**400 mm lens with leaf shutter, for 5 x 7 inch view cameras**

**Who and why**
- Portrait and landscape photographers on sheet film (210 mm diagonal). Their field cameras have short bellows.

**Goals**
- 400 mm, f/5.6 to f/64, set by feel in thirds of a stop and true to a third of a stop.
- Infinity focus with the film no more than 320 mm behind the board's front face.
- 1 s to 1/125 s in whole stops, B and T. Each time within 30 % of its mark after adjustment.
- Can be held open for focusing. Fires by finger or cable, and triggers flash.
- Light-tight with the film uncovered, and works in any attitude.
- Finger force on any control: 15 N at most.
- Life: 20,000 exposures. Dry outdoor use; no rain.

**Size and mass**
- 1.15 kg and 120 mm long at most.
- Nothing beyond 70 mm from the axis, in any lever position.

**Must fit**
- Lens boards 1.5 to 3 mm thick, with a 65 mm hole and a 4 mm locating hole 40 mm from the axis; M62 x 0.75 clamp rings.
- Size 3 lens cells, so that owners can swap them: M58 x 0.75 front and rear, 32 mm between shoulders, 45 mm clear.
- M82 x 0.75 front filters.
- Standard cable release (tapered nipple, about 3.3 mm) and 3.5 mm coaxial flash plug.

**Business**
- 400 a year.
- Factory cost: 900 euros. One-off spending on tooling and outside development: 15,000 euros.
- Maker: a small precision turning and milling shop. It has no taper taps, and its laser leaves ragged edges on foil.

---

## What the film and bellows ask

At f/5.6 the entering beam is 400 / 5.6 = 71 mm wide. The film's half diagonal is 105 mm, so the half field is only atan(105 / 400) = 15°. That narrow field suits a telephoto: two converging elements in front, then a diverging one on each side of the iris, bring the film closer than the focal length. A third converging element ends the row.

The loads are small but sudden. A spring must throw the blades open, a brake must hold them for up to 1 s, and everything must stop without bouncing open again.

## Main choices

| Choice | Options | Verdict |
|---|---|---|
| Optics | Ordinary long-focus lens | Film about 400 mm behind the lens, 80 mm too far |
| | **Telephoto, 3 + 2 elements** | Film 285 mm behind the board face |
| Shutter energy | The firing finger supplies it | About 190 N mm at 15 N is 13 mm of push during the exposure, which shakes the camera |
| | **Spring cocked beforehand** | Firing only frees a latch |
| Timing | Magnet and circuit | Outside development would compete with the dies for 15,000 euros |
| | **Gear train and rocking pallet** | Made on the shop's own machines |
| Iris drive | Opening proportional to ring turn | The last stop gets 2.9° of 72° |
| | **Curved cam slots** | Every stop gets 10.3° |

The front cell holds elements 78, 72 and 62 mm across; the rear cell holds two of 54 mm. The beam has shrunk to 0.64 of its width at the iris, so a 45 mm opening passes 45 / 0.64 = 70 mm. That is f/5.7, marked f/5.6.

## Throwing and catching the blades

The main ring turns 40° to cock. Its mainspring stretches 27 mm and reaches an estimated 12.3 N. Latched, it pulls on a 35 mm arm, and the knob is at 57 mm: 12.3 x 35 / 57 = 7.6 N. Folding the hook and lifting the pallet add to that, perhaps to 10 N.

On the run back, a lobe on the ring lifts a hook. The hook turns the opening lever, which turns the blade ring. When the hook drops off the lobe, a separate closing spring shuts the blades. During cocking the same hook folds aside, so the blades stay shut.

The blade ring turns only 9.0°, and five studs turn this into 37° of blade swing. The blades are 0.05 mm foil. Stacked, they take 0.37 mm of a 0.5 mm chamber. One FKM rubber buffer, 9 mm across, stops both rings.

For focusing, a preview lever pushes the blade ring open and passes dead centre by 4°. The closing spring then holds it there.

## Making one second from a short push

A second lobe must push a toothed sector aside before the blades can shut. The sector's 19° is geared up by 84/11 x 46/11 x 46/11 = 134, so the star wheel makes seven turns. Seventy teeth pass the pallet, about 14 ms each at 1 s.

The speed ring's stepped cam sets how much sector travel is left. From 1/15 s on, it also draws the pallet out of the star. The pallet's back then lies 0.25 mm from the case wall, so it cannot tip into the star, whichever side of the camera is up.

Friction varies from one shutter to the next. A set screw reached through the case wall therefore adjusts the pallet's depth, and is lacquered once the slow times are right.

## Fitting it into 32 mm

The cell shoulders fix the thickness. Iris and blades lie behind the mechanism plate. Levers 1 mm thick lie in front of it, in three layers 1.3 mm apart. Blade ring, main ring and sleeve each have their own step on the front tube, at radii of 31.4, 31.0 and 30.6 mm, so each drops over the smaller steps to its seat.

## Seven even stops

Seven leaves of 0.1 mm foil swing 29.5° from f/5.6 to f/64. Play matters most at f/64, where the opening's radius is 2.0 mm. The cam slots therefore narrow toward that end. Slot and pin play together allow 0.22° of swing either way; at 0.69 mm per degree that is 0.15 mm, or about 0.2 stop.

## Materials and processes

At 400 a year, a casting die for the case would use up the one-off money and still leave seats and threads to turn. Only foil and rubber get dies.

| Pieces | Material | Process and what it asks |
|---|---|---|
| Case, mechanism plate, speed ring, barrels, glass spacers, threaded rings | Aluminium 6061-T6 | Turn, mill, anodise; reliefs behind threads |
| Leaves, blades | Spring steel foil | Blank, polish, blacken; flat shapes |
| Levers, main ring, blade ring | 301 spring strip | Laser, ream pivots, grind ring bores |
| Lever posts, loaded pinions | 420 stainless | Turn, harden, grind; pinions also hobbed |
| Riveted studs on rings and levers, except the brass flash stud | 16MnCr5 | Turn, harden; tails stay soft for riveting |
| Iris ring, retard plates | Brass C260 | Laser, ream |
| Aperture ring | 304 stainless, 0.8 mm | Laser, bend, polish |
| Grip | Acetal | Mill; no mould |
| Buffer | FKM | Blank |
| Springs | Spring wire | Coil; preload when fitted |

Mass decides for aluminium. The front barrel alone is about 63 cm³: 170 g in aluminium, 530 g in brass. Brass there would take the lens past 1.15 kg.

Glass, steel screws, clips, balls, rivets, grooved pins and the flash socket are bought.

## Order of assembly

1. Screw case, cam plate, blade cover and mechanism plate together without leaves and blades. Face the front tube, turned 0.2 mm long for this, to 32 mm between the cell shoulders, and keep the four as a set. Then lay iris ring, leaves and cam plate in the case; fit the two cam screws.
2. On the mechanism plate, fit posts, buffer, blade ring, retainer, opening lever, closing spring and main ring. Press on the sleeve. Fit blades and cover from behind.
3. Join plate and case with five screws. Add scales, aperture ring and sockets.
4. Fit the levers with their springs and clips, then the retard as one bench-built unit, then the two tension springs.
5. Add speed ring, front plate and lock ring. Set the slow times.
6. Fit the board ring and screw in both loaded cells.

## Check against the brief

| Target | Verdict |
|---|---|
| 400 mm; film within 320 mm | Met by calculation: 400 and 285 mm |
| 5 x 7 coverage | To be tested |
| f/5.6 to f/64, thirds, true to a third | Range and 21 clicks as drawn; true to a third not shown: at f/64 play takes about 0.2 stop either way and the seven-sided opening adds 0.1 stop of light, which leaves almost nothing for making errors; the cam slots must close the leaves further there, and their tolerances be worked out |
| Times within 30 % | Missed at the slow times, which friction can shift by up to a third; all to be tested; 1/125 s is estimated at 10 ms, 25 % long, and the set screw does not change it; that is only 0.4 ms under the limit, so its spread must be worked out before release and the opening lobe shortened to suit |
| B, T, focusing, finger or cable firing, flash | Provided; to be tested |
| Light-tight | To be tested; blades overlap 1.1 mm as drawn, but buffer give and play may leave 0.4 mm at the rim |
| Any attitude | To be tested |
| 15 N on any control | Cocking estimated at up to 10 N, firing at about 7 N; preview lever, aperture ring and speed ring still to be worked out; all to be tested |
| 20,000 exposures | To be tested; mainspring estimated at 25,000 |
| 1.15 kg | Roughly 1 kg by estimate; weigh the first lens |
| 120 mm long | Met: 107 mm |
| 70 mm from axis | Met: 63.5 mm, at the pressed release knob |
| Boards | Met: the ring clamps from 1.3 mm and keeps its full thread at 3 mm; its 64.8 mm spigot enters the 65 mm hole; the 3.5 mm locating screw, 40 mm from the axis, enters the board by 1.3 mm |
| Size 3 cells | Threads met; opening met by calculation: play can bring a leaf's or a blade's edge about 0.3 mm inside 45 mm, so the leaves' inner edge is cut 0.4 mm further back and the blades swing 0.36 mm further out, which leaves a radius of at least 22.5 - 0.3 + 0.36 = 22.56 mm where 22.5 is needed; 32 mm met by facing: it is a stack of four pieces, and cells shimmed to their shutter would spoil swapping, so the four are joined without leaves and blades, faced to 32 mm and kept as a set |
| M82 filters, flash plug | Met |
| Cable release | Open: the tapered nipple enters a parallel M3.5 thread, for want of a taper tap; common releases must prove to hold in it, or the socket be bought with a tapered thread |
| Dry outdoor use | Nothing is sealed, as allowed |
| 900 and 15,000 euros | Not costed; laser-cut levers, a milled grip and few dies serve it |

Other trade-offs:

- The slow times shift with friction, by an estimated quarter to a third, and a dry mechanism can stall. Rings, latch, posts and cam tracks need grease. A third is past the 30 % allowed, so before release friction must take a smaller share of the drive, with cocking force and spring life still within the brief. Whether a stronger mainspring, a lighter-running train or both can do this has to be worked out and tried; the model does not yet have this change.
- The speed cam is anodised aluminium, good only for its light spring loads.
- The rear glass stands just inside the rear M58 filter thread, so only filters with recessed glass fit there.
- The blade chamber cuts slightly into the screw holes in the plate's rim.

design.py (build123d, millimetres) builds the pieces and their assembly, and ends with product, the parts list, where each made piece names the folder of its shop programs. Its other words: bodies: what moves as one, the first standing still; joins: how the copies of a body hold; joints: a tree, each at 0 in the pose drawn; stops: copies that meet at the end of a range; couples: gears, screws, belts and cables; followers: pushed along until they touch; springs: their two ends; order: each copy with the way it comes from, and how far; show: about six seconds of the product at work; stands: false if it is held, hung or bolted down; mounted: what a wall, door or bench holds; pushed: stays until it is moved on; bends: pressed aside as the other moves; part_of: the larger machine; yearly: how many are made in a year; spec: the ratings, loads, sizes and flows of such a product. Part 1 of 3:

FILE: design.py
"""400 mm f/5.6 view camera lens in a size 3 leaf shutter, uncocked, at 1 s, held open by its preview lever.

Pieces are drawn about the optical axis: z runs forward from the end of the shutter's rear tube,
and angles are anticlockwise as seen from the front.
"""
from math import acos, asin, atan2, copysign, cos, degrees, pi, radians, sin, sqrt, tan
from build123d import *


def at(r, angle):
    return Vector(r * cos(radians(angle)), r * sin(radians(angle)))


def bearing(p):
    return degrees(atan2(p.Y, p.X)) % 360


def corner(a, b, opposite):
    """The angle between sides a and b of a triangle."""
    return degrees(acos((a * a + b * b - opposite ** 2) / (2 * a * b)))


def swung(p, pivot, angle):
    return pivot + (p - pivot).rotate(Axis.Z, angle)


def reach(pivot, length, angle):
    """The end of an arm; at angle 0 it points at the optical axis."""
    return pivot + at(length, bearing(pivot) + 180 + angle)


# Standard faces of a size 3 shutter: cells M58 x 0.75, mount M62 x 0.75 in a 65 mm board hole, filters M82 and M58
CELL_R, MOUNT_R, FILTER_R, PITCH, FINE = 29, 31, 41, 0.75, 0.5
THICK, OPENING_R, BOARD_HOLE_R = 32, 22.5, 32.5
RELIEF, NECK, EDGE, GAP, O = 1.3, 0.9, 0.3, 0.05, Vector()  # RELIEF and NECK lie behind large and small threads

# Case
CASE_R, FLANGE_R, SCREW_R = 51, 35, 46.2
CASE_SCREWS, CAM_SCREWS = [at(SCREW_R, a) for a in (31, 75, 137, 226, 313)], [at(SCREW_R, a) for a in (2, 168)]
WALL_R, RECESS_R, PORT_R = 49, 44.4, 26
SEAT, BACK, CAM_SEAT, HEAD_SEAT, FLOOR, LEDGE, DECK, TOP = 6.9, 9.1, 10.5, 11, 11.6, 15, 19.5, 27.6  # levels
BOARD_RING_R, BOARD_RING_Z, NOTCH_W, NOTCH_D, BOARD_NOTCH, LENS_NOTCH = 36, 1.4, 1.5, 0.8, 43, 135
BOARD_FACE, BOARD_SPIGOT = 4.9, 1.2  # the ring clamps boards from 1.3 mm

# Aperture ring, grip and scales
RING_R, RING_T, RING_Z, SLOT_R, SLOT_W, IRIS_TURN = 47, 0.8, 8.2, 40, 3.7, 72
LOCATOR, LOCATOR_D, RING_SCREWS = at(SLOT_R, 58), 3.5, (at(SLOT_R, 47), at(SLOT_R, 227))
RING_HEAD_D, RING_HEAD_H, RING_DOME, RING_SCREW_L, BEND_R = 3.8, 0.8, 0.7, 5.4, 1.6
GRIP, POINTER, TAB_W, TAB_R, GRIP_SCREW_R, POINTER_W = 348, 203.5, 3.2, 58.7, 56.2, 3.5
GRIP_FROM, GRIP_TO, GRIP_W, GRIP_H, GRIP_LIP, POINTER_R, POINTER_H = 52.3, 60.2, 5.8, 6, 0.6, 52, 6
STRIP_T, SCALE_LEAD, SCALE_ARC, STRIP_END = 0.6, 26, 110, 3
SCALE_Z, SCALE_W, SCALE_HOLE, TICK_W, TICK_D = 10.5, 8, 5.5, 0.15, 0.3
COVER_FROM, COVER_ARC, COVER_Z, COVER_W = 88, 156, 23.5, 4  # strip over the lever slots
STRIP_SCREWS = [(a + SCALE_LEAD - b, SCALE_Z + SCALE_HOLE) for a in (GRIP, POINTER) for b in (STRIP_END, SCALE_ARC - STRIP_END)]
STRIP_SCREWS += [(COVER_FROM - b, COVER_Z + COVER_W / 2) for b in (STRIP_END, COVER_ARC - STRIP_END)]

# Iris: f/5.6 to f/64 in seven even stops, three clicks each
LEAVES, STOPS, CLICKS, FOIL, LAP, LEAF_Z = 7, 7, 21, 0.1, 0.125, 13.9
IRIS_RING_T, CAM_T, SPACER_D, CLEAR_R = 2, 1.5, 3.4, 23
LEAF_PIVOT, LEAF_FOLLOWER, LEAF_FIRST = at(41, 0), at(42.2, 30), 8
LEAF_HEEL = at(43.7, -4)  # it swings outward as the iris shuts, and stays clear of the case's recess
LEAF_FIT, LEAF_PIN_D, LEAF_PIN_L, TAIL_D, TAIL_HEAD = 2, 1.96, 1.7, 1.2, 0.2  # LEAF_FIT: pivot holes and cam slots
SLACK_OPEN, SLACK_SHUT = 0.32, 0.11  # degrees of leaf swing each way: the slots narrow toward f/64, where play counts most
LEAF_R = OPENING_R + 0.4  # the leaves' inner edge stands back, since play can bring it 0.3 mm in
LEAF_ANGLES = [LEAF_FIRST + 360 / LEAVES * i for i in range(LEAVES)]
BALL_D, DIMPLE_D, DIMPLE_H, BALL_STANDS, BALL_SEAT, CLICK_D, CLICK_L, CLICK_WIRE = 2, 1.2, 0.36, 0.8, 0.76, 1.9, 3.5, 0.3
IRIS_BALL, SPEED_BALL = at(45.9, 270), at(46.5, 120)

# Blades: they are light-tight from 33 to 39 degrees of swing, and rest between, with room to run into the buffer and to rebound
BLADES, BLADE_SWING, BLADE_PIVOT, DRIVE_R, BLADE_COVER_T, CHAMBER, RIM_R = 5, 37, at(41, 0), 33.3, 0.5, 0.5, 45.6
BLADE_T, BLADE_LAP, BLADE_R, PIVOT_L = 0.05, 0.08, 22.6, 2.8
HEEL = at(BLADE_R, 10)  # it laps the next blade's tip even when wide open, so that the blades keep their order
BLADE_BACK = 0.5  # degrees by which an open blade stands back, since play can bring its edge 0.3 mm inside the opening
BLADE_ANGLES, COVER_SCREWS = [50 + 360 / BLADES * i for i in range(BLADES)], [at(SCREW_R, a) for a in (90, 210, 330)]
RIM_Z = LEDGE + CAM_T + BLADE_COVER_T
BLADE_TURN = 2 * degrees(asin(BLADE_PIVOT.X / DRIVE_R * sin(radians(BLADE_SWING / 2)))) - BLADE_SWING
DRIVE_PIN, OVERRUN, BLADE_GIVE = at(DRIVE_R, -BLADE_TURN / 2), 0.3, 1  # how far the ring may run past open, and into the buffer

# Rings and levers lie in three layers round the front tube, the levers on fixed posts
# The rings' journals, the lobes, the latch, the posts and the speed ring's cam tracks take MoS2 grease, the retard watch oil; blades and iris run dry
T, LAYER, PIN_D, PRESS_D, BORE_D, JOURNAL_D, BOSS_R, POST_R = 1, 1.3, 2, 1.98, 2.5, 2.47, 2.8, 46
LOW, MID, HIGH = (DECK + GAP + LAYER * i for i in range(3))
PREVIEW, CLOSER, TIME, RELEASE = (at(POST_R, a) for a in (5.5, 156, 26, 71))
OPENER = at(44, 141)
POSTS = [PREVIEW, CLOSER, TIME, RELEASE, OPENER]
LOW_JOURNAL_R, MID_JOURNAL_R, SLEEVE_SEAT_R, NOSE_R, SLEEVE_R, MAIN_R, BLADE_RING_R = 31.4, 31, 30.6, 30.5, 32, 35.1, 33.8
RETAINER_R, RETAINER_T, RETAINER_Z = 32.1, 0.3, LOW + T  # a thin ring between blade ring and main ring
BORE_CHAMFER = 0.2  # blade ring and sleeve clear the round corners of their steps
RUN, RING_PLAY, TIGHT = 0.1, 0.025, 0.015  # on the radius: cut edges, ring journals, press fits
STUB, STUB_DEPTH, CLIP_Z, CLIP_GROOVE, CLIP_D, CLIP_T = 3, 1.9, 26.3, 1.9, 4.5, 0.5  # posts are pressed in flush; groove for a DIN 6799 clip
HUB_SEAT, BARREL_D, WASHER_D, WASHER_T, SAW_W = 3.5, 3.3, 5, LAYER - GAP, 0.4
HUB_BORE = BORE_D + 2 * TIGHT  # reamed over, since the thin hub closes as it is pressed into its lever
STUD_STEP, STUD_SINK, DRIVE_STUD_D, FRICTION_D, FRICTION_WIRE = 0.25, 0.4, 3, 3.6, 0.4  # a stud's shoulder, and the depth of its countersink
STUDS = {"Short stud": (PIN_D, 2.85, None), "Lever stud": (PIN_D, 3.5, None), "Drive stud": (DRIVE_STUD_D, 3.5, None), "Cam stud": (PIN_D, 7, None),
         "Flash stud": (PIN_D, 6, None), "Release stud": (PIN_D, 3.4, 2.65), "Main stud": (PIN_D, 4, 3.2)}  # diameter, length, and height of a spring's groove

# Knobs and sockets
COCK, COCK_R, COCK_W, COCK_KNOB_D, COCK_KNOB_L = 306, 57, 6, 7, 8
PREVIEW_KNOB, RELEASE_KNOB, KNOB_R, KNOB_L, KNOB_CUP, FLUTES, RIVET_HOLE = at(57.8, 11), at(60, 65.6), 2.9, 4, 1, 18, 1.6
SOCKET, SOCKET_D, SOCKET_L, SOCKET_Z, STUB_D, STUB_L = 101, 9.5, 6.8, HIGH + T / 2, 5, 4.4
PUSH_HEAD, PUSH_L = 1.5, 7.6  # the pin ends short of a cable's nipple
FLASH, FLASH_Z, CONTACT_D, CONTACT_L, CONTACT_PRESS, CUP, EARTH_TAG = 253, 24, 0.4, 13.8, 0.6, 1.5, 1.8
FLASH_PIN = at(36.8, FLASH + degrees(((PIN_D + CONTACT_D) / 2 - CONTACT_PRESS) / 36.8))

# The main ring's stroke, where it is latched, and the moments of its run in degrees back from the stroke's end
STROKE, COCKED, LIFT_FROM, OPEN_AT, RETARD_FROM, BULB_AT, TIME_AT, RETARD_TO, SHUT_AT = 40, 39, 6.5, 21.5, 22, 25.5, 27.5, 28, 28.5
HOOK_L, HOOK_REST, OPENER_SWING, TIP_R, FINGER_R = 7.6, 10, 44, 1, 1.2
HOOK_FOLD = HOOK_REST + corner(OPENER.length, HOOK_L, WALL_R - TIP_R)
HOOK_TIP, HOOK_UP = reach(OPENER, HOOK_L, HOOK_REST), reach(OPENER, HOOK_L, HOOK_REST + OPENER_SWING)
FINGER_TURN = BLADE_TURN + BLADE_GIVE
FINGER = reach(OPENER, OPENER.length * sin(radians(FINGER_TURN / 2)) / sin(radians((FINGER_TURN + OPENER_SWING) / 2)), -OPENER_SWING / 2)
ELBOW_L, ELBOW, ELBOW_R, SHANK_R = 6, 25, 1.9, 1.5  # the hook is bent, so that only its tip meets the ramp; its elbow pushes the opening lever's stud
HOOK_PIN = reach(OPENER, ELBOW_L, ELBOW)
OPENER_PIN = reach(OPENER, ELBOW_L, ELBOW + degrees(asin((ELBOW_R - SHANK_R) / ELBOW_L) + asin((SHANK_R + DRIVE_STUD_D / 2) / ELBOW_L)))
CLOSING_LUG, LUG_R = at(35.6, 153), 1.3  # close to the opening lever, so that their forces cancel and spare the ring's journal
PREVIEW_SWING, PAST_CENTRE, PREVIEW_LUG, PREVIEW_W = 58, 4, at(38.5, -7.5), 4.8
CATCH_POST, CATCH_PIN, CATCH_NOSE, CATCH_DROP, TOOTH_R = at(POST_R, 0), at(41, 12), at(37.7, 16), 7.5, 36.6
CATCH_PINS = [CATCH_PIN.rotate(Axis.Z, bearing(post)) for post in (TIME, RELEASE)]
LATCH, RELEASE_SWING, PAD_R = at(DRIVE_R, 50), 11, 2.5
BULB_LEAD = 0.25  # on B and T the bulb catch waits so much lower, and is in before the latch lets go
PAD = at(CASE_R - STUB_L - PUSH_HEAD - PAD_R, SOCKET)
PUSH = (PAD - swung(PAD, RELEASE, RELEASE_SWING)).dot(PAD.normalized())
LATCH_PIN = LATCH.rotate(Axis.Z, -COCKED)

# A ring of dead rubber takes the end of both runs: the cocking arm on one side, a lug of the blade ring on the other
BUFFER_D, BUFFER_T, BUFFER_R, COCK_GIVE = 9, 2.5, 40.5, 2.5
BUFFER = at(BUFFER_R, COCK - degrees(asin((BUFFER_D + COCK_W) / 2 / BUFFER_R)))

# Tension springs; they are drawn and measured between their pins, without the loops in the pins' grooves
MAIN_PIN, MAIN_ANCHOR, MAIN_D, MAIN_WIRE, MAIN_Z = at(46.8, COCK), at(46.8, 262), 5, 0.6, MID + T + STUDS["Main stud"][2]
RELEASE_PIN, RELEASE_ANCHOR, RETURN_D, RETURN_WIRE, RELEASE_Z = at(36.5, bearing(RELEASE)), at(46, 112), 2.8, 0.4, HIGH + T + STUDS["Release stud"][2]
ANCHOR_L, ANCHOR_NECK, LOOP_SEAT = 10, 1.2, 0.7  # a loop bears LOOP_SEAT behind its pin's centre
# Torsion springs: wire, coil radius, whole turns, length of the fixed leg and of the lever leg
LEVER_SPRING, OPENER_SPRING, HOOK_SPRING = (0.3, 1.9, 4, 10.5, 10.5), (0.3, 1.9, 3, 6, 5.6), (0.2, 1.9, 5, 7, 6.2)
CLOSING_SPRING, SECTOR_SPRING, PALLET_SPRING = (0.7, 1.75, 7, 4.5, 11.4), (0.4, 1.9, 2, 12, 14.5), (0.55, 1.9, 4, 7.5, 13.5)

# Retard: a unit between two plates, dowelled to the mechanism plate by its pillars
SECTOR_MODULE, MODULE, SHIFT, BACKLASH, SECTOR_Z, WHEEL_Z, PINION_Z = 0.4, 0.3, 0.3, 0.04, 84, 46, 11
STAR_MODULE, STAR_Z, STAR_ANGLE, PALLET_OFF, PALLET_LIFT = 0.8, 10, 25, 7.2, 6
BEAK_R, BEAK_SPAN, BEAK_ANGLE = 4.35, 2.5, 45  # the span is counted in teeth
SECTOR, SECTOR_SWING, SECTOR_PIN_D = at(POST_R, 184), 19, 3
SECTOR_PIN, PALLET_ARBOR = reach(SECTOR, 13.8, 61.5), at(46, 248.5)
PILLARS, EARS = (at(46.6, 170), at(39.5, 244.5)), (at(46.3, 164), at(42.3, 257))
ARBORS = [SECTOR]
for radius, module, teeth in ((41.3, SECTOR_MODULE, SECTOR_Z), (40.5, MODULE, WHEEL_Z), (38, MODULE, WHEEL_Z)):
    ARBORS.append(at(radius, bearing(ARBORS[-1]) + corner(radius, ARBORS[-1].length, module * (teeth + PINION_Z) / 2)))
MESH = [bearing(b - a) for a, b in zip(ARBORS, ARBORS[1:])]
STAR, SECTOR_ARM, SECTOR_TEETH = ARBORS[-1], (SECTOR_PIN - SECTOR).rotate(Axis.Z, -MESH[0]), range(-1, 7)
PALLET, NOSE, NOSE_TIP = reach(STAR, PALLET_OFF, 180), at(36.4, 225), 0.8  # the main ring lifts the pallet by this nose while it is cocked
LIFTED, BANK_GAP, PALLET_BOSS_R = swung(PALLET, PALLET_ARBOR, PALLET_LIFT), 0.25, 2.1  # the lifted pallet's back lies BANK_GAP from the case's wall
SPAN, ARBOR_D, PIVOT_D, COLLAR_D, PILLAR_D, DOWEL_L = 5.4, 2.53, 1.96, 3.3, 3.5, 1.5
PLATE_T, WHEEL_T, SECTOR_T, STAR_T, PALLET_T, LIFTER_T = 0.8, 0.8, 1.5, 2, 2, 1.5
PILLAR_TOP, PILLAR_THREAD = SPAN + PLATE_T - 0.1, 3.2
ARBOR_Z, LIFTER_Z, SECTOR_LEVEL = DECK + PLATE_T + SPAN / 2, DECK + PLATE_T + GAP, HIGH - GAP
WHEEL_LEVELS, STAR_LEVEL = [SECTOR_LEVEL + SECTOR_T + 0.2 + (WHEEL_T + 0.2) * i for i in range(2)], SECTOR_LEVEL
TIMING_SCREW, TIMING_L = (259, LIFTER_Z + LIFTER_T / 2), 3  # the pallet lever banks on it, so that it sets the slow times from outside

# Speed ring: T, B, 1, 1/2 ... 1/125 s, as shares of the sector's travel; the pallet is in from 1 to 1/8 s
SHARES, DRAWN, LAST_SLOW, STEP = (1, 1, 1, 0.48, 0.27, 0.16, 1, 0.22, 0.1, -0.02), 2, 5, 4.5
SETTINGS = [(i - DRAWN) * STEP for i in range(len(SHARES))]
SPEED_STOP, CLICK_HOLE = at(46.7, 50), 1.4  # the stop post also keys the front plate
SWELL = 0.03  # on the radius of the ring's journal: the sleeve grows as it is pressed on, and both are anodised
SPEED_BALL_STANDS = sqrt(BALL_D ** 2 - CLICK_HOLE ** 2) / 2
SPEED_R, SPEED_Z, WEB, RIM_H, SPEED_FLUTES, INDEX = 52, TOP + GAP, 1.4, 4, 90, 90
FRONT_PLATE_Z, LOCK_RING_R, LOCK_RING_T = SPEED_Z + WEB + 0.2, 35, 1.6

# Cells. Glass: radius, then vertex and radius of curvature of the front and the rear face, and where a hollow face ends
REAR, REAR_R, REAR_RING_R, REAR_CLEAR, REAR_STEP = -17, 30, 28, 25.5, -13.5
FRONT, FRONT_R, FRONT_RING_R, NECK_R, FILTER_L, FLARE = 90, 42.5, 40, 34, 5, (42, 58)
GLASS = ((39, 88, 86.9, 76.8, 266.4, 36), (36, 76.2, 70.7, 67.4, 146.9, 33), (31, 51.9, 149.3, 48.4, 45.6, 27),
         (27, -0.4, -56, -4.4, -108.8, 24.5), (27, -9.6, -297.8, -16.1, -66.6, 25.5))
GLASS_R, LAND, SLIP = [g[0] for g in GLASS], 1.5, 0.03


def glass_z(i, rear, r):
    """Where a face of element i lies at radius r."""
    vertex, curve = GLASS[i][3:5] if rear else GLASS[i][1:3]
    if (curve > 0) == rear:
        r = min(r, GLASS[i][5])
    return vertex - curve + copysign(sqrt(curve ** 2 - r * r), curve)


# Features that many pieces share
def disc(r, *places, mode=Mode.ADD):
    with Locations(*(places or [O])):
        Circle(r, mode=mode)


def holes(d, *places):
    disc(d / 2, *places, mode=Mode.SUBTRACT)


def shape(*points, mode=Mode.ADD):
    """A closed outline: an arc about the optical axis between points of one radius, else a line."""
    make_face(path(*points, points[0]).edges(), mode=mode)


def path(*points):
    with BuildLine() as line:
        for a, b in zip(points, points[1:]):
            ThreePointArc(a, (a + b).normalized() * a.length, b) if abs(a.length - b.length) < 1e-6 else Line(a, b)
    return line.wire()


def arm(a, ra, b, rb, mode=Mode.ADD):
    """A tapered arm with round ends."""
    way, side = bearing(b - a), degrees(acos((ra - rb) / (b - a).length))
    with BuildLine() as line:
        root = ThreePointArc(a + at(ra, way + side), a - at(ra, way), a + at(ra, way - side))
        tip = ThreePointArc(b + at(rb, way - side), b + at(rb, way), b + at(rb, way + side))
        Line(root @ 1, tip @ 0)
        Line(tip @ 1, root @ 0)
    make_face(line.edges(), mode=mode)


def arc_slot(r, start, end, width, mode=Mode.SUBTRACT):
    SlotArc(path(at(r, start), at(r, end)), width, mode=mode)


def turned(*points):
    """Revolves a half section, given as (r, z)."""
    with BuildPart() as body:
        with BuildSketch(Plane.XZ):
            with BuildLine():
                Polyline(*points, close=True)
            make_face()
        revolve(axis=Axis.Z)
    add(body.part)


def drill(d, z0, z1, *places):
    with Locations(*[p + Vector(0, 0, (z0 + z1) / 2) for p in places]):
        Cylinder(d / 2, abs(z1 - z0), mode=Mode.SUBTRACT)


def notches(r, z, angle):
    with Locations((0, 0, z)), PolarLocations(r, 2, angle):
        Box(8, NOTCH_W, 2 * NOTCH_D, mode=Mode.SUBTRACT)


def flute_places(r, count, d):
    return [at(r + 0.3 * d, 360 / count * (i + 0.5)) for i in range(count)]


def gear(module, teeth, shift=0, angle=20, only=None):
    """An involute wheel with a tooth on +x; only: the teeth of a sector."""
    pitch, a = module * teeth / 2, radians(angle)
    base, tip, root = pitch * cos(a), pitch + module * (1 + shift), pitch - module * (1.25 - shift)

    def half(r):
        b = acos(min(1, base / r))
        return degrees((module * (pi / 2 + 2 * shift * tan(a)) - BACKLASH) / 2 / pitch + tan(a) - a - tan(b) + b)

    radii, ends = (root, (root + tip) / 2, tip), []
    with BuildLine() as line:
        for i in only or range(teeth):
            rise, fall = (ThreePointArc(*[at(r, 360 / teeth * i + s * half(r)) for r in radii]) for s in (-1, 1))
            Line(rise @ 1, fall @ 1)
            ends += [rise @ 0, fall @ 0]
        for p, q in zip(ends[1::2], ends[2::2] + ends[:1]):
            Polyline(p, O, q) if (p - q).length > 2 * module else Line(p, q)
    make_face(line.edges())


def male(r, tip, shoulder, pitch=PITCH):
    """The section of an outside thread, from its tip to the relief at its shoulder."""
    s = copysign(1, shoulder - tip)
    return [(r - EDGE, tip), (r, tip + s * EDGE), (r, shoulder - s * RELIEF), (r - 0.8 * pitch, shoulder - s * RELIEF), (r - 0.8 * pitch, shoulder)]


def shank(d, length):
    """The section of a small screw's thread, from the axis at its tip to the relief under its head."""
    return [(0, -length), (d / 2 - 0.2, -length), (d / 2, 0.2 - length), (d / 2, -NECK), (3 * d / 8, -NECK), (3 * d / 8, 0)]


def stud_holes(riveted_at, *places, d=PIN_D):
    """Holes for studs in a lever, countersunk in the face at the given level."""
    drill(d - 2 * STUD_STEP, 0, T, *places)
    flare = d / 2 - STUD_STEP + STUD_SINK
    with Locations(*[Pos(p.X, p.Y, riveted_at) * Rot(180 if riveted_at else 0, 0, 0) for p in places]):
        Cone(flare, 0, flare, align=(Align.CENTER, Align.CENTER, Align.MIN), mode=Mode.SUBTRACT)


def female(r, mouth, floor):
    """The section of an inside thread, from its mouth to the relief at its floor."""
    s = copysign(1, floor - mouth)
    return [(r, mouth), (r, floor - s * RELIEF), (r + 0.1, floor - s * RELIEF), (r + 0.1, floor)]

# Case and what is seen on it
def lever_slots():
    """Level and outline of the slots in the wall; the preview lever stops against both ends of its slot, the cocking arm against the far one."""
    def fan(pivot, first, last, width, near, far):
        return [pivot + at(n, a) + at(width / 2, a + s) for a, s, ns in ((first, -90, (near, far)), (last, 90, (far, near))) for n in ns]
    way = bearing(PREVIEW_KNOB - PREVIEW)
    return [(MID - 0.2, fan(O, COCK - COCK_GIVE, COCK + STROKE, COCK_W, 47, 57)), (LOW - 0.2, fan(PREVIEW, way - PREVIEW_SWING, way, PREVIEW_W, 0.5, 10)),
            (HIGH - 0.2, fan(O, 66, 70, 13.5, 46, 54))]

def make_case():
    """Its rear tube takes the rear cell inside, and the board ring outside."""
    with BuildPart() as case:
        turned(*male(MOUNT_R, 0, SEAT), (FLANGE_R, SEAT), (FLANGE_R, BACK), (CASE_R - EDGE, BACK), (CASE_R, BACK + EDGE), (CASE_R, TOP), (WALL_R, TOP),
               (WALL_R, LEDGE), (RECESS_R, LEDGE), (RECESS_R, FLOOR), (PORT_R, FLOOR), (PORT_R, BACK), *female(CELL_R, 0, BACK)[::-1])
        with BuildSketch(Plane.XY.offset(BACK)):
            for p in RING_SCREWS:
                SlotArc(path(p, p.rotate(Axis.Z, -IRIS_TURN)), SPACER_D + 0.6)
        extrude(amount=FLOOR - BACK, mode=Mode.SUBTRACT)
        for level, outline in lever_slots():
            with BuildSketch(Plane.XY.offset(level)):
                Polygon(*outline, align=None)
            extrude(amount=TOP - level, mode=Mode.SUBTRACT)
        drill(3.2, BACK, HEAD_SEAT, *CASE_SCREWS)
        drill(3.2, BACK, CAM_SEAT, *CAM_SCREWS)
        drill(1.8, BACK, LEDGE, *CASE_SCREWS, *CAM_SCREWS)
        drill(1.6, BACK, FLOOR, LOCATOR)
        drill(BALL_D + 0.1, BACK, RING_Z + RING_T + BALL_STANDS + BALL_SEAT + CLICK_L, IRIS_BALL)
        for d, angle, z in [(STUB_D, SOCKET, SOCKET_Z), (STUB_D, FLASH, FLASH_Z)] + [(1.6, *s) for s in [*STRIP_SCREWS, TIMING_SCREW]]:
            with Locations(Rot(0, 0, angle) * Pos((CASE_R + WALL_R) / 2, 0, z)):
                Cylinder(d / 2, 3, rotation=(0, 90, 0), mode=Mode.SUBTRACT)
    return case.part


def make_board_ring():
    z, spigot = BOARD_RING_Z, BOARD_HOLE_R - 0.1
    with BuildPart() as ring:
        turned((MOUNT_R, z + NOTCH_D), (33.3, z + NOTCH_D), (33.3, z), (BOARD_RING_R - EDGE, z), (BOARD_RING_R, z + EDGE),
               (BOARD_RING_R, BOARD_FACE), (spigot, BOARD_FACE), (spigot, BOARD_FACE + BOARD_SPIGOT), (MOUNT_R, BOARD_FACE + BOARD_SPIGOT))
        notches(FLANGE_R, z, BOARD_NOTCH)
    return ring.part


def make_locating_screw():
    with BuildPart() as screw:
        turned(*shank(1.6, FLOOR - BACK), (LOCATOR_D / 2, 0), (LOCATOR_D / 2, 3.3), (LOCATOR_D / 2 - 0.2, 3.5), (0, 3.5))
        with Locations((0, 0, 3.5)):
            Box(LOCATOR_D, SAW_W, 1.4, mode=Mode.SUBTRACT)
    return screw.part


def make_ring_screw():
    with BuildPart() as screw:
        turned(*shank(2, RING_SCREW_L), (RING_HEAD_D / 2, 0), (RING_HEAD_D / 2, RING_HEAD_H), (0, RING_HEAD_H))
        fillet(screw.edges().sort_by(Axis.Z)[-1], RING_DOME)
        with Locations((0, 0, RING_HEAD_H)):
            Box(RING_HEAD_D, SAW_W, RING_HEAD_H, mode=Mode.SUBTRACT)
    return screw.part


DIMPLES = [IRIS_BALL.rotate(Axis.Z, IRIS_TURN / CLICKS * i) for i in range(CLICKS + 1)]


def aperture_ring_outline(pointer_end):
    with BuildSketch() as outline:
        Circle(RING_R)
        side = [(45.8, 7.8), (51.5, TAB_W / 2), (TAB_R, TAB_W / 2)]
        Polygon(*[(x, -y) for x, y in side], *side[::-1], align=None, rotation=GRIP)
        fillet([v for v in outline.vertices() if Vector(v).length > TAB_R], 0.5)
        with Locations(at(pointer_end / 2, POINTER)):
            Rectangle(pointer_end, POINTER_W, rotation=POINTER)
        holes(2 * FLANGE_R + 0.3)
        holes(2.1, *RING_SCREWS)
        holes(1.7, at(GRIP_SCREW_R, GRIP))
        spare = degrees((SLOT_W - LOCATOR_D) / 2 / SLOT_R)
        arc_slot(SLOT_R, bearing(LOCATOR) + spare, bearing(LOCATOR) + IRIS_TURN - spare, SLOT_W)
    return outline.sketch


def make_aperture_ring():
    outer = BEND_R + RING_T
    with BuildPart() as ring:
        extrude(aperture_ring_outline(POINTER_R - BEND_R), RING_T)
        with BuildSketch(Plane.XZ.rotated((0, 0, POINTER))):
            with Locations((POINTER_R - BEND_R, outer)):
                Circle(outer)
                Circle(BEND_R, mode=Mode.SUBTRACT)
                Rectangle(outer, outer, align=(Align.MIN, Align.MAX), mode=Mode.INTERSECT)
            with Locations((POINTER_R, outer)):
                Rectangle(RING_T, POINTER_H - outer, align=Align.MIN)
        extrude(amount=POINTER_W / 2, both=True)
        with Locations(*[p + Vector(0, 0, RING_T - DIMPLE_H / 2) for p in DIMPLES]):
            Cone(0, DIMPLE_D / 2, DIMPLE_H, mode=Mode.SUBTRACT)
    return ring.part


def make_tube(d, bore, length):
    with BuildPart() as tube:
        turned((bore / 2, 0), (d / 2, 0), (d / 2, length), (bore / 2, length))
    return tube.part


def make_ring_spacer():
    return make_tube(SPACER_D, 2.1, FLOOR + GAP - RING_Z - RING_T)


def make_grip():
    with BuildPart() as grip:
        with BuildSketch(Plane.XY.offset(-GRIP_LIP)) as outline:
            side = [(GRIP_FROM, GRIP_W / 2 - 0.4), (GRIP_SCREW_R, GRIP_W / 2), (GRIP_TO, GRIP_W / 2 - 0.2)]
            Polygon(*[(x, -y) for x, y in side], *side[::-1], align=None)
            fillet(outline.vertices(), 0.6)
        extrude(amount=GRIP_H)
        with BuildSketch(), Locations((TAB_R - 4.9, 0)):
            RectangleRounded(10, TAB_W + 0.2, 0.6)
        extrude(amount=-GRIP_LIP, mode=Mode.SUBTRACT)
        drill(1.6, 0, GRIP_H, at(GRIP_SCREW_R, 0))
    return grip.part


def make_strip(arc, width, hole_z, ticks=()):
    """A rolled strip that runs clockwise from +x."""
    with BuildPart() as strip:
        with BuildSketch(Plane.XZ), Locations((CASE_R, 0)):
            Rectangle(STRIP_T, width, align=Align.MIN)
        revolve(axis=Axis((0, 0, 0), (0, 0, -1)), revolution_arc=arc)
        with Locations(*[Rot(0, 0, -a) * Pos(CASE_R, 0, hole_z) for a in (STRIP_END, arc - STRIP_END)]):
            Cylinder(0.9, 3, rotation=(0, 90, 0), mode=Mode.SUBTRACT)
        for angle, length in ticks:
            with Locations(Rot(0, 0, -angle) * Pos(CASE_R + STRIP_T, 0, 3 + length / 2)):
                Box(2 * TICK_D, TICK_W, length, mode=Mode.SUBTRACT)
    return strip.part


SCALE_TICKS = [(SCALE_LEAD + IRIS_TURN / CLICKS * i, 2 if i % 3 else 4) for i in range(CLICKS + 1)]


def make_aperture_scale():
    return make_strip(SCALE_ARC, SCALE_W, SCALE_HOLE, SCALE_TICKS)


def make_slot_cover():
    return make_strip(COVER_ARC, COVER_W, COVER_W / 2)


def make_black_knob():
    with BuildPart() as knob:
        turned((0, 0), (KNOB_R, 0), (KNOB_R, KNOB_L - EDGE), (KNOB_R - EDGE, KNOB_L), (0, KNOB_L))
        drill(4, KNOB_L - KNOB_CUP, KNOB_L, O)
        drill(RIVET_HOLE, 0, KNOB_L, O)
        drill(1, 0, KNOB_L, *flute_places(KNOB_R, FLUTES, 1))  # the straight knurl is milled as flutes
    return knob.part


def make_cocking_knob(tail=((0, -T - 0.1), (0.5, -T - 0.4), (1.2, -T - 0.4), (1.4, -T), (1, -T))):
    r = COCK_KNOB_D / 2
    with BuildPart() as knob:
        turned(*tail, (1, 0), (r - EDGE, 0), (r, EDGE), (r, COCK_KNOB_L - 0.6), (r - 0.6, COCK_KNOB_L), (0, COCK_KNOB_L))
    return knob.part


def make_cable_socket():
    r, stub = SOCKET_D / 2, STUB_D / 2 + TIGHT  # pressed into the wall
    with BuildPart() as socket:  # the tapered nipple of a standard cable release enters a parallel M3.5 x 0.5 thread
        turned((1, -STUB_L), (stub - 0.2, -STUB_L), (stub, 0.2 - STUB_L), (stub, 0), (r, 0),
               (r, SOCKET_L - EDGE), (r - EDGE, SOCKET_L), (1.75, SOCKET_L), (1.75, SOCKET_L - 3), (1.5, SOCKET_L - 3), (1.5, SOCKET_L - 4), (1, SOCKET_L - 4.3))
    return socket.part


def make_push_pin():
    with BuildPart() as pin:
        turned((0, -PUSH_HEAD), (1.2, -PUSH_HEAD), (1.5, EDGE - PUSH_HEAD), (1.5, 0), (PIVOT_D / 2, 0), (PIVOT_D / 2, PUSH_L), (0, PUSH_L))
    return pin.part


# Iris
def leaf_swing(share):
    """How far a leaf has swung in at this share of the ring's travel."""
    opening = LEAF_R / sqrt(2) ** (STOPS * share)
    return 2 * degrees(asin((LEAF_R - opening) / 2 / LEAF_PIVOT.X))


def make_iris_ring():
    with BuildPart() as ring:
        with BuildSketch():
            Circle(RECESS_R - RUN)
            holes(2 * CLEAR_R)
            holes(LEAF_FIT, *[LEAF_PIVOT.rotate(Axis.Z, a) for a in LEAF_ANGLES])
            holes(2, *RING_SCREWS)
        extrude(amount=IRIS_RING_T)
    return ring.part


def make_iris_leaf():
    with BuildPart() as leaf:
        with BuildSketch() as outline:
            with BuildLine():
                ThreePointArc(at(LEAF_R, 8), at(LEAF_R, 60), at(LEAF_R, 118))
                Line(at(LEAF_R, 118), at(26, 118))
                ThreePointArc(at(26, 118), at(35, 75), at(38.5, 46))
                Line(at(38.5, 46), at(44.2, 34))
                ThreePointArc(at(44.2, 34), at(44, 15), LEAF_HEEL)
                Line(LEAF_HEEL, at(LEAF_R, 8))
            make_face()
            fillet(outline.vertices(), 1.5)
            holes(TAIL_D + 0.05, LEAF_PIVOT, LEAF_FOLLOWER)
        extrude(amount=FOIL)
    return leaf.part


def make_leaf_pin(tail=((0, -FOIL - TAIL_HEAD), (LEAF_PIN_D / 2, -FOIL - TAIL_HEAD), (LEAF_PIN_D / 2, -FOIL), (TAIL_D / 2, -FOIL))):
    with BuildPart() as pin:
        turned(*tail, (TAIL_D / 2, 0), (LEAF_PIN_D / 2, 0), (LEAF_PIN_D / 2, LEAF_PIN_L), (0, LEAF_PIN_L))
    return pin.part


def make_cam_plate():
    shares = [-0.015, *[i / 12 for i in range(1, 12)], 1.015]  # the slots run on, so that the locating screw stops the ring and not the leaves
    with BuildSketch() as slot:
        for side in (-1, 1):
            swings = [leaf_swing(s) + side * (SLACK_OPEN + (SLACK_SHUT - SLACK_OPEN) * s) for s in shares]
            SlotArc(Edge.make_spline([swung(LEAF_FOLLOWER, LEAF_PIVOT, a).rotate(Axis.Z, -IRIS_TURN * s) for a, s in zip(swings, shares)]), LEAF_FIT)
    with BuildPart() as plate:
        with BuildSketch():
            Circle(WALL_R - RUN)
            holes(2 * CLEAR_R)
            holes(1.8, *CASE_SCREWS)
            holes(1.6, *CAM_SCREWS)
            for p in (*COVER_SCREWS, MAIN_ANCHOR):  # notches for what stands out of the blade unit
                arm(p, 1.8, p * 1.1, 1.8, Mode.SUBTRACT)
            with PolarLocations(0, LEAVES, LEAF_FIRST):
                add(slot.sketch, mode=Mode.SUBTRACT)
        extrude(amount=CAM_T)
    return plate.part


# Blades
BLADE_PIVOTS, DRIVE_PINS = ([p.rotate(Axis.Z, a) for a in BLADE_ANGLES] for p in (BLADE_PIVOT, DRIVE_PIN))
DRIVE_SLOT, DRIVE_SLOT_W = [BLADE_PIVOT + (DRIVE_PIN - BLADE_PIVOT).normalized() * n for n in (7.6, 8.6)], 2.1


def drive_slots(width, mode):
    spare = degrees(0.15 / DRIVE_R)
    for p in DRIVE_PINS:
        arc_slot(DRIVE_R, bearing(p) - OVERRUN + spare, bearing(p) + BLADE_TURN + BLADE_GIVE - spare, width, mode)


def make_shutter_blade():
    heel, edge, tip, *back = [swung(p, BLADE_PIVOT, BLADE_BACK) for p in (
        HEEL, at(BLADE_R, -45), at(BLADE_R, -77), at(26, -75), at(36, -62), at(44.2, -48), at(44.2, -25), at(43.8, 4))]
    with BuildPart() as blade:
        with BuildSketch() as outline:
            with BuildLine():
                ThreePointArc(heel, edge, tip)
                Line(tip, back[0])
                ThreePointArc(*back[:3])
                ThreePointArc(*back[2:])
                Line(back[-1], heel)
            make_face()
            fillet(outline.vertices(), 1.5)
            holes(PIN_D + GAP, BLADE_PIVOT)
            SlotCenterPoint(sum(DRIVE_SLOT, O) / 2, DRIVE_SLOT[0], DRIVE_SLOT_W, mode=Mode.SUBTRACT)
        extrude(amount=BLADE_T)
    return blade.part


def make_blade_cover():
    with BuildPart() as cover:
        with BuildSketch():
            Circle(WALL_R - RUN)
            holes(2 * BLADE_R)
            holes(PIN_D + 0.3, *BLADE_PIVOTS, *CASE_SCREWS, *CAM_SCREWS, MAIN_ANCHOR)
            holes(1.7, *COVER_SCREWS)
            drive_slots(PIN_D + 0.6, Mode.SUBTRACT)
        extrude(amount=BLADE_COVER_T)
    return cover.part


PLATE_TAPS = [*CASE_SCREWS, *COVER_SCREWS, *EARS]
PLATE_SEATS = {PRESS_D: [*BLADE_PIVOTS, SPEED_BALL], BORE_D: PILLARS, STUB: [*POSTS, SPEED_STOP, BUFFER]}
ANCHORS, SLEEVE_Z = [MAIN_ANCHOR, RELEASE_ANCHOR], MID + T + 2 * GAP


def make_mechanism_plate():
    """Its front tube carries blade ring, main ring and sleeve, each on a step of its own."""
    with BuildPart() as plate:
        turned((CLEAR_R, RIM_Z + CHAMBER), (RIM_R, RIM_Z + CHAMBER), (RIM_R, RIM_Z), (WALL_R - GAP, RIM_Z), (WALL_R - GAP, DECK), (LOW_JOURNAL_R, DECK),
               (LOW_JOURNAL_R, RETAINER_Z), (MID_JOURNAL_R, RETAINER_Z), (MID_JOURNAL_R, SLEEVE_Z), (SLEEVE_SEAT_R, SLEEVE_Z), (SLEEVE_SEAT_R, SLEEVE_Z + 4), (NOSE_R, SLEEVE_Z + 4.5),
               (NOSE_R, THICK - EDGE), (NOSE_R - EDGE, THICK), *female(CELL_R, THICK, THICK - 8), (PORT_R, THICK - 8), (CLEAR_R, DECK))
        for d, places in {1.6: PLATE_TAPS, PIN_D: ANCHORS, **PLATE_SEATS}.items():
            drill(d, RIM_Z, DECK, *places)
        with BuildSketch(Plane.XY.offset(DECK)):
            drive_slots(PIN_D + 0.3, Mode.ADD)
        extrude(amount=RIM_Z - DECK, mode=Mode.SUBTRACT)
    return plate.part


def make_blade_pivot():
    with BuildPart() as pin:
        turned((0, 0), (PIN_D / 2, 0), (PIN_D / 2, PIVOT_L - 0.1), (PIN_D / 2 - 0.1, PIVOT_L), (0, PIVOT_L))
    return pin.part


def make_blade_ring(stock=0):
    flank = bearing(FINGER) - degrees(asin(FINGER_R / FINGER.length)) - FINGER_TURN
    stop = bearing(BUFFER) - degrees(asin(BUFFER_D / 2 / BUFFER_R)) - BLADE_TURN
    with BuildPart() as ring:
        with BuildSketch():
            Circle(BLADE_RING_R)
            disc(2.2, *DRIVE_PINS)
            arm(FLASH_PIN * 0.85, 1.8, FLASH_PIN, 2.1)
            for p in (PREVIEW_LUG, CLOSING_LUG):
                arm(p * 0.85, 1, p, LUG_R)
            shape(at(33, flank), at(36.7, flank), at(36.7, flank - 3), at(33, flank - 6))
            shape(at(33, stop), at(42.5, stop), at(42.5, stop - 2.5), at(33, stop - 8))
            holes(2 * (LOW_JOURNAL_R + RING_PLAY - stock))
        extrude(amount=T)
        chamfer(ring.faces().sort_by(Axis.Z)[0].inner_wires().edges(), BORE_CHAMFER)
        stud_holes(T, *DRIVE_PINS)
        stud_holes(0, FLASH_PIN)
    return ring.part


def make_blade_ring_retainer():
    """It lies on the step under the main ring and holds the blade ring down, so that the studs stay through the blades."""
    return make_tube(2 * RETAINER_R, 2 * (MID_JOURNAL_R + RUN), RETAINER_T)


def make_buffer():
    return make_tube(BUFFER_D, STUB, BUFFER_T)


def make_buffer_pin():
    r = STUB / 2 + TIGHT
    with BuildPart() as pin:
        turned((0, -STUB_DEPTH), (r - 0.15, -STUB_DEPTH), (r, 0.15 - STUB_DEPTH), (r, BUFFER_T), (BOSS_R, BUFFER_T), (BOSS_R, BUFFER_T + 0.5), (0, BUFFER_T + 0.5))
    return pin.part

# Levers
def make_preview_lever():
    lug = PREVIEW_LUG - PREVIEW
    length = lug.length * cos(radians(PAST_CENTRE)) - sqrt((LUG_R + FINGER_R) ** 2 - (lug.length * sin(radians(PAST_CENTRE))) ** 2)
    with BuildPart() as lever:
        with BuildSketch():
            arm(PREVIEW, PREVIEW_W / 2, PREVIEW_KNOB, PREVIEW_W / 2)
            arm(PREVIEW, 2.2, PREVIEW + at(length, bearing(lug) + PAST_CENTRE), FINGER_R)
            holes(BORE_D, PREVIEW)
            holes(RIVET_HOLE, PREVIEW_KNOB)
        extrude(amount=T)
    return lever.part

def make_opening_lever():
    with BuildPart() as lever:
        with BuildSketch():
            arm(OPENER, 2, FINGER, 0.7)
            disc(FINGER_R, FINGER)
            arm(OPENER, BOSS_R, OPENER_PIN, 2.4)
            arm(OPENER, BOSS_R, reach(OPENER, 6, -corner(OPENER.length, 6, WALL_R - 1.2)), 1.2)  # rests on the wall
            holes(BORE_D, OPENER)
        extrude(amount=T)
        stud_holes(0, OPENER_PIN, d=DRIVE_STUD_D)
    return lever.part


def make_drive_hook():
    with BuildPart() as hook:
        with BuildSketch():
            disc(BOSS_R, OPENER)
            arm(OPENER, SHANK_R, HOOK_PIN, ELBOW_R)
            arm(HOOK_PIN, ELBOW_R, HOOK_TIP, TIP_R)
            holes(HUB_SEAT, OPENER)
        extrude(amount=T)
        stud_holes(0, HOOK_PIN)
    return hook.part


def passing(p, moment):
    """The direction, on the uncocked main ring, of what passes p at that moment of the run."""
    return bearing(p) + moment - STROKE


# Where each ramp starts, then the radius of the lobe's top and its ends: one lifts the hook and opens the blades, one drives the retard
LOBES = [(passing(HOOK_TIP, LIFT_FROM), HOOK_UP.length - TIP_R, passing(HOOK_UP, OPEN_AT), passing(HOOK_UP, SHUT_AT)),
         (passing(swung(SECTOR_PIN, SECTOR, -SECTOR_SWING), RETARD_FROM) + 1, SECTOR_PIN.length - SECTOR_PIN_D / 2, passing(SECTOR_PIN, RETARD_TO), passing(SECTOR_PIN, STROKE + COCK_GIVE))]
CLAMP_HOLES = [at(33.5, (first + last) / 2) for _, _, first, last in LOBES]  # they hold the ring while its lobes are finished


def make_main_ring(stock=0):
    with BuildPart() as ring:
        with BuildSketch():
            Circle(MAIN_R)
            arm(at(MID_JOURNAL_R, COCK), COCK_W / 2, at(COCK_R, COCK), COCK_W / 2)
            for foot, top, first, last in LOBES:
                shape(at(35, foot), at(top + stock, first), at(top + stock, last), at(35, last))
            nose = swung(NOSE, PALLET_ARBOR, PALLET_LIFT)
            top, first = nose.length - NOSE_TIP, passing(nose, STROKE - COCKED + 1)
            shape(at(35, first + 5), at(top, first), at(top, first - 3), at(35, first - 4))  # lifts the pallet, so that the retard runs back at once
            for post, moment in ((RELEASE, BULB_AT), (TIME, TIME_AT)):
                face = passing(swung(CATCH_NOSE, CATCH_POST, CATCH_DROP), moment) + bearing(post)
                shape(at(35, face + 0.2), at(TOOTH_R, face + 1.8), at(TOOTH_R, face + 3), at(35, face + 8))
            holes(2 * (MID_JOURNAL_R + RING_PLAY - stock))
            holes(2.2, *CLAMP_HOLES)
            holes(PIN_D, at(COCK_R, COCK))
        extrude(amount=T)
        stud_holes(0, LATCH_PIN, MAIN_PIN)
    return ring.part


def make_release_lever():
    pull = bearing(LATCH - RELEASE) - 3  # the latch face is undercut, so the mainspring draws it in
    face, bulb_r = LATCH + at(PIN_D / 2 + GAP, pull), CATCH_PIN.length - PIN_D / 2 - BULB_LEAD
    foot = swung(at(SLEEVE_R + 1.5, SOCKET), RELEASE, -RELEASE_SWING)  # meets the sleeve when pressed
    with BuildPart() as lever:
        with BuildSketch():
            arm(at(46.5, 68), 6.3, RELEASE_KNOB, KNOB_R)
            shape(at(36.8, 100), at(36.8, 78), at(34.2, 73), at(34.2, 68), at(35, 62), at(35, 49), face + at(1.6, pull + 90), face - at(0.6, pull + 90),
                  at(35, 39), at(35, 35), at(37.4, 35), at(37.4, 42), at(45, 63),  # latch, and the arm that lifts the time catch
                  at(45, 74), at(bulb_r, 78), at(bulb_r, 92), PAD)  # holds up the bulb catch
            arm(PAD, PAD_R, foot, 1.5)
            holes(HUB_SEAT, RELEASE)
            holes(RIVET_HOLE, RELEASE_KNOB)
        extrude(amount=T)
        stud_holes(0, RELEASE_PIN)
    return lever.part


def make_catch():
    with BuildPart() as catch:
        with BuildSketch():
            arm(CATCH_POST, BOSS_R, CATCH_PIN, 2.1)
            arm(CATCH_PIN, 2.1, CATCH_NOSE, 0.6)
            holes(BORE_D, CATCH_POST)
        extrude(amount=T)
        stud_holes(0, CATCH_PIN)
    return catch.part


def make_lever_post(stock=0):
    stub, r, groove = STUB / 2 + TIGHT + stock, JOURNAL_D / 2 + stock, CLIP_Z - DECK
    with BuildPart() as post:
        turned((0, -STUB_DEPTH), (stub - 0.15, -STUB_DEPTH), (stub, 0.15 - STUB_DEPTH), (stub, 0), (r, 0), (r, groove), (CLIP_GROOVE / 2, groove),
               (CLIP_GROOVE / 2, groove + CLIP_T + GAP), (r, groove + CLIP_T + GAP), (r, groove + 0.95), (r - 0.15, groove + 1.1), (0, groove + 1.1))
    return post.part


def make_lever_hub():
    """The long bearing of release lever and drive hook, and the arbor of their springs; the lever lies at z = 0."""
    flange, seat, top = T + GAP - LAYER, HUB_SEAT / 2 + TIGHT, CLIP_Z - GAP - HIGH
    with BuildPart() as hub:
        turned((HUB_BORE / 2, flange), (WASHER_D / 2, flange), (WASHER_D / 2, 0), (seat, 0), (seat, T - 0.1), (BARREL_D / 2, T), (BARREL_D / 2, top), (HUB_BORE / 2, top))
    return hub.part


def make_stud(name, plain_tail=None):
    """It stands on its shoulder, and its tail is riveted flush into the lever's countersink."""
    d, length, z = STUDS[name]
    r, neck = d / 2, d / 2 - STUD_STEP
    tail = plain_tail or [(0, -T), (neck + STUD_SINK, -T), (neck, STUD_SINK - T), (neck, 0)]
    groove = [(r, z - 0.35), (LOOP_SEAT, z - 0.35), (LOOP_SEAT, z + 0.35), (r, z + 0.35)] if z else []
    with BuildPart() as stud:
        turned(*tail, (r, 0), *groove, (r, length), (0, length))
    return stud.part


def make_lever_washer():
    return make_tube(WASHER_D, BORE_D + 0.1, WASHER_T)


# Springs
def hairpin(spring, post, pin, side, pin_d=PIN_D, pillar=None, hand=1):
    """A torsion spring between a lever's pin and the case's wall, or a pillar; side is 1 if it turns the lever clockwise, and hand -1 for a left-hand coil.
    Gives the direction of its lower leg, both legs' lengths, its turns, its wire, its radius and its hand."""
    wire, r, turns, fixed_leg, lever_leg = spring

    def beside(p, d, way):
        return bearing(p - post) + way * degrees(asin((r + (d + wire) / 2) / (p - post).length))

    wall = bearing(post) + 180 + side * (corner(post.length, sqrt(fixed_leg ** 2 + r ** 2), WALL_R - wire / 2) - degrees(atan2(r, fixed_leg)))
    fixed = wall if pillar is None else beside(pillar, PILLAR_D, -side)
    (way, lower), (other, upper) = [(fixed, fixed_leg), (beside(pin, pin_d, side), lever_leg)][::side * hand]
    return way, lower, upper, turns + (hand * (other - way) + 180) % 360 / 360, wire, r, hand


CATCH_COIL, OPENER_COIL = hairpin(LEVER_SPRING, CATCH_POST, CATCH_PIN, -1), hairpin(OPENER_SPRING, OPENER, OPENER_PIN, 1, DRIVE_STUD_D)
HOOK_COIL, CLOSING_COIL = hairpin(HOOK_SPRING, OPENER, HOOK_PIN, -1), hairpin(CLOSING_SPRING, CLOSER, CLOSING_LUG, 1, 2 * LUG_R, hand=-1)
SECTOR_COIL = hairpin(SECTOR_SPRING, SECTOR, SECTOR_PIN, 1, pillar=PILLARS[0])
PALLET_COIL = hairpin(PALLET_SPRING, PALLET_ARBOR, PALLET, 1, pillar=PILLARS[1])


def hairpin_path(coil):
    """The lower leg points along +x."""
    _, lower, upper, turns, wire, r, hand = coil
    with BuildLine() as line:
        helix = Helix(1.1 * wire, 1.1 * wire * turns, r, center=(0, 0, wire), lefthand=hand < 0)
        Line(helix @ 0 - at(lower, 90 * hand), helix @ 0)
        Line(helix @ 1, helix @ 1 + at(upper, hand * (90 + 360 * turns)))
    return line.wire().rotate(Axis.Z, 90 * hand)


def make_hairpin(coil):
    route = hairpin_path(coil)
    with BuildPart() as spring:
        with BuildSketch(Plane(route @ 0, z_dir=route % 0)):
            Circle(coil[4] / 2)
        sweep(path=route)
    return spring.part


def make_mainspring():
    return make_tube(MAIN_D, MAIN_D - 2 * MAIN_WIRE, (MAIN_PIN - MAIN_ANCHOR).length - PIN_D)


def make_return_spring():
    return make_tube(RETURN_D, RETURN_D - 2 * RETURN_WIRE, (RELEASE_PIN - RELEASE_ANCHOR).length - PIN_D)


def make_click_spring():
    return make_tube(CLICK_D, CLICK_D - 2 * CLICK_WIRE, CLICK_L)


def make_friction_spring():
    """It presses the preview lever onto the plate, so that the lever stays shut against its weight."""
    return make_tube(FRICTION_D, FRICTION_D - 2 * FRICTION_WIRE, CLIP_Z - WASHER_T - LOW - T)


def make_flash_contact():
    """One stands on the socket's centre pin and one on its shell; the blade ring's stud bridges them at full opening."""
    with BuildPart() as wire:
        Cylinder(CONTACT_D / 2, CONTACT_L, align=(Align.CENTER, Align.CENTER, Align.MIN))
    return wire.part


# Retard
def make_retard_plate(ears=()):
    """The lower plate has ears for the screws that hold the retard down."""
    places = [PILLARS[0], *ARBORS, PILLARS[1], PALLET_ARBOR]
    with BuildPart() as plate:
        with BuildSketch():
            for a, b in [*zip(places, places[1:]), *zip((places[0], places[-1]), ears)]:
                arm(a, 2.2, b, 2.2)
            holes(2, *ARBORS, PALLET_ARBOR)
            holes(BORE_D, *PILLARS)
            for ear in ears:
                holes(1.8, ear)
        extrude(amount=PLATE_T)
    return plate.part


def make_pillar():
    """It is pressed into the lower plate, and runs on as a dowel."""
    end, top, floor, r = -PLATE_T - DOWEL_L, PILLAR_TOP, PILLAR_TOP - PILLAR_THREAD, JOURNAL_D / 2
    with BuildPart() as pillar:
        turned((0, end), (r - 0.15, end), (r, end + 0.15), (r, -PLATE_T), (ARBOR_D / 2, 0.1 - PLATE_T), (ARBOR_D / 2, 0), (PILLAR_D / 2, 0), (PILLAR_D / 2, SPAN),
               (r, SPAN), (r, top - 0.1), (r - 0.1, top), (0.8, top), (0.8, floor), (0.625, floor), (0.625, floor - 0.8), (0, floor - 1.2))
    return pillar.part


def make_sector():
    with BuildPart() as sector:
        with BuildSketch():
            gear(SECTOR_MODULE, SECTOR_Z, -SHIFT, only=SECTOR_TEETH)
            arm(O, 2.6, at(12.5, 10), 2.6)
            arm(O, 2.5, SECTOR_ARM, 2.3)
            holes(BORE_D, O, SECTOR_ARM)
        extrude(amount=SECTOR_T)
    return sector.part


def make_sector_pin(stock=0):
    """Its head, under the sector, takes the main ring's ramp, and its shank rests on the speed cam."""
    low, seat, top = MID - SECTOR_LEVEL, ARBOR_D / 2 + stock, SPEED_Z + 1.2 - SECTOR_LEVEL
    with BuildPart() as pin:
        turned((0, low), (SECTOR_PIN_D / 2, low), (SECTOR_PIN_D / 2, 0), (seat, 0), (seat, SECTOR_T), (PIN_D / 2, SECTOR_T + 0.3), (PIN_D / 2, top), (0, top))
    return pin.part


def make_arbor(z0, z1, module=None, stock=0):
    """z = 0 lies midway between the retard plates. Between the levels z0 and z1 stand a pinion's teeth, or else a collar."""
    shoulder, end, r = SPAN / 2 - GAP, SPAN / 2 + PLATE_T - 0.1, PIVOT_D / 2 + stock
    half = [(ARBOR_D / 2, shoulder - 0.1), (ARBOR_D / 2 - 0.1, shoulder), (r, shoulder), (r, end - 0.2), (r - 0.2, end), (0, end)]
    with BuildPart() as arbor:
        turned(*[(r, -z) for r, z in half[::-1]], *half)
        with BuildSketch(Plane.XY.offset(z0 - ARBOR_Z)):
            gear(module, PINION_Z, SHIFT) if module else Circle(COLLAR_D / 2)
        extrude(amount=z1 - z0)
    return arbor.part


# The sector is pressed down on its arbor's collar, the pallet lever up against it, and each wheel against its pinion's teeth
# The wheels' seats are knurled, and drawn plain
COLLAR = (LIFTER_Z + LIFTER_T, SECTOR_LEVEL)
FIRST_TEETH, SECOND_TEETH = (SECTOR_LEVEL - 0.1, WHEEL_LEVELS[0], SECTOR_MODULE), (WHEEL_LEVELS[0] - 0.5, WHEEL_LEVELS[1], MODULE)
STAR_TEETH = (STAR_LEVEL + STAR_T, ARBOR_Z + SPAN / 2 - GAP, MODULE)


def make_wheel(thickness=WHEEL_T, *teeth):
    with BuildPart() as wheel:
        with BuildSketch():
            gear(*teeth or (MODULE, WHEEL_Z, -SHIFT))
            holes(BORE_D, O)
        extrude(amount=thickness)
    return wheel.part


def make_star_wheel():
    return make_wheel(STAR_T, STAR_MODULE, STAR_Z, 0, STAR_ANGLE)
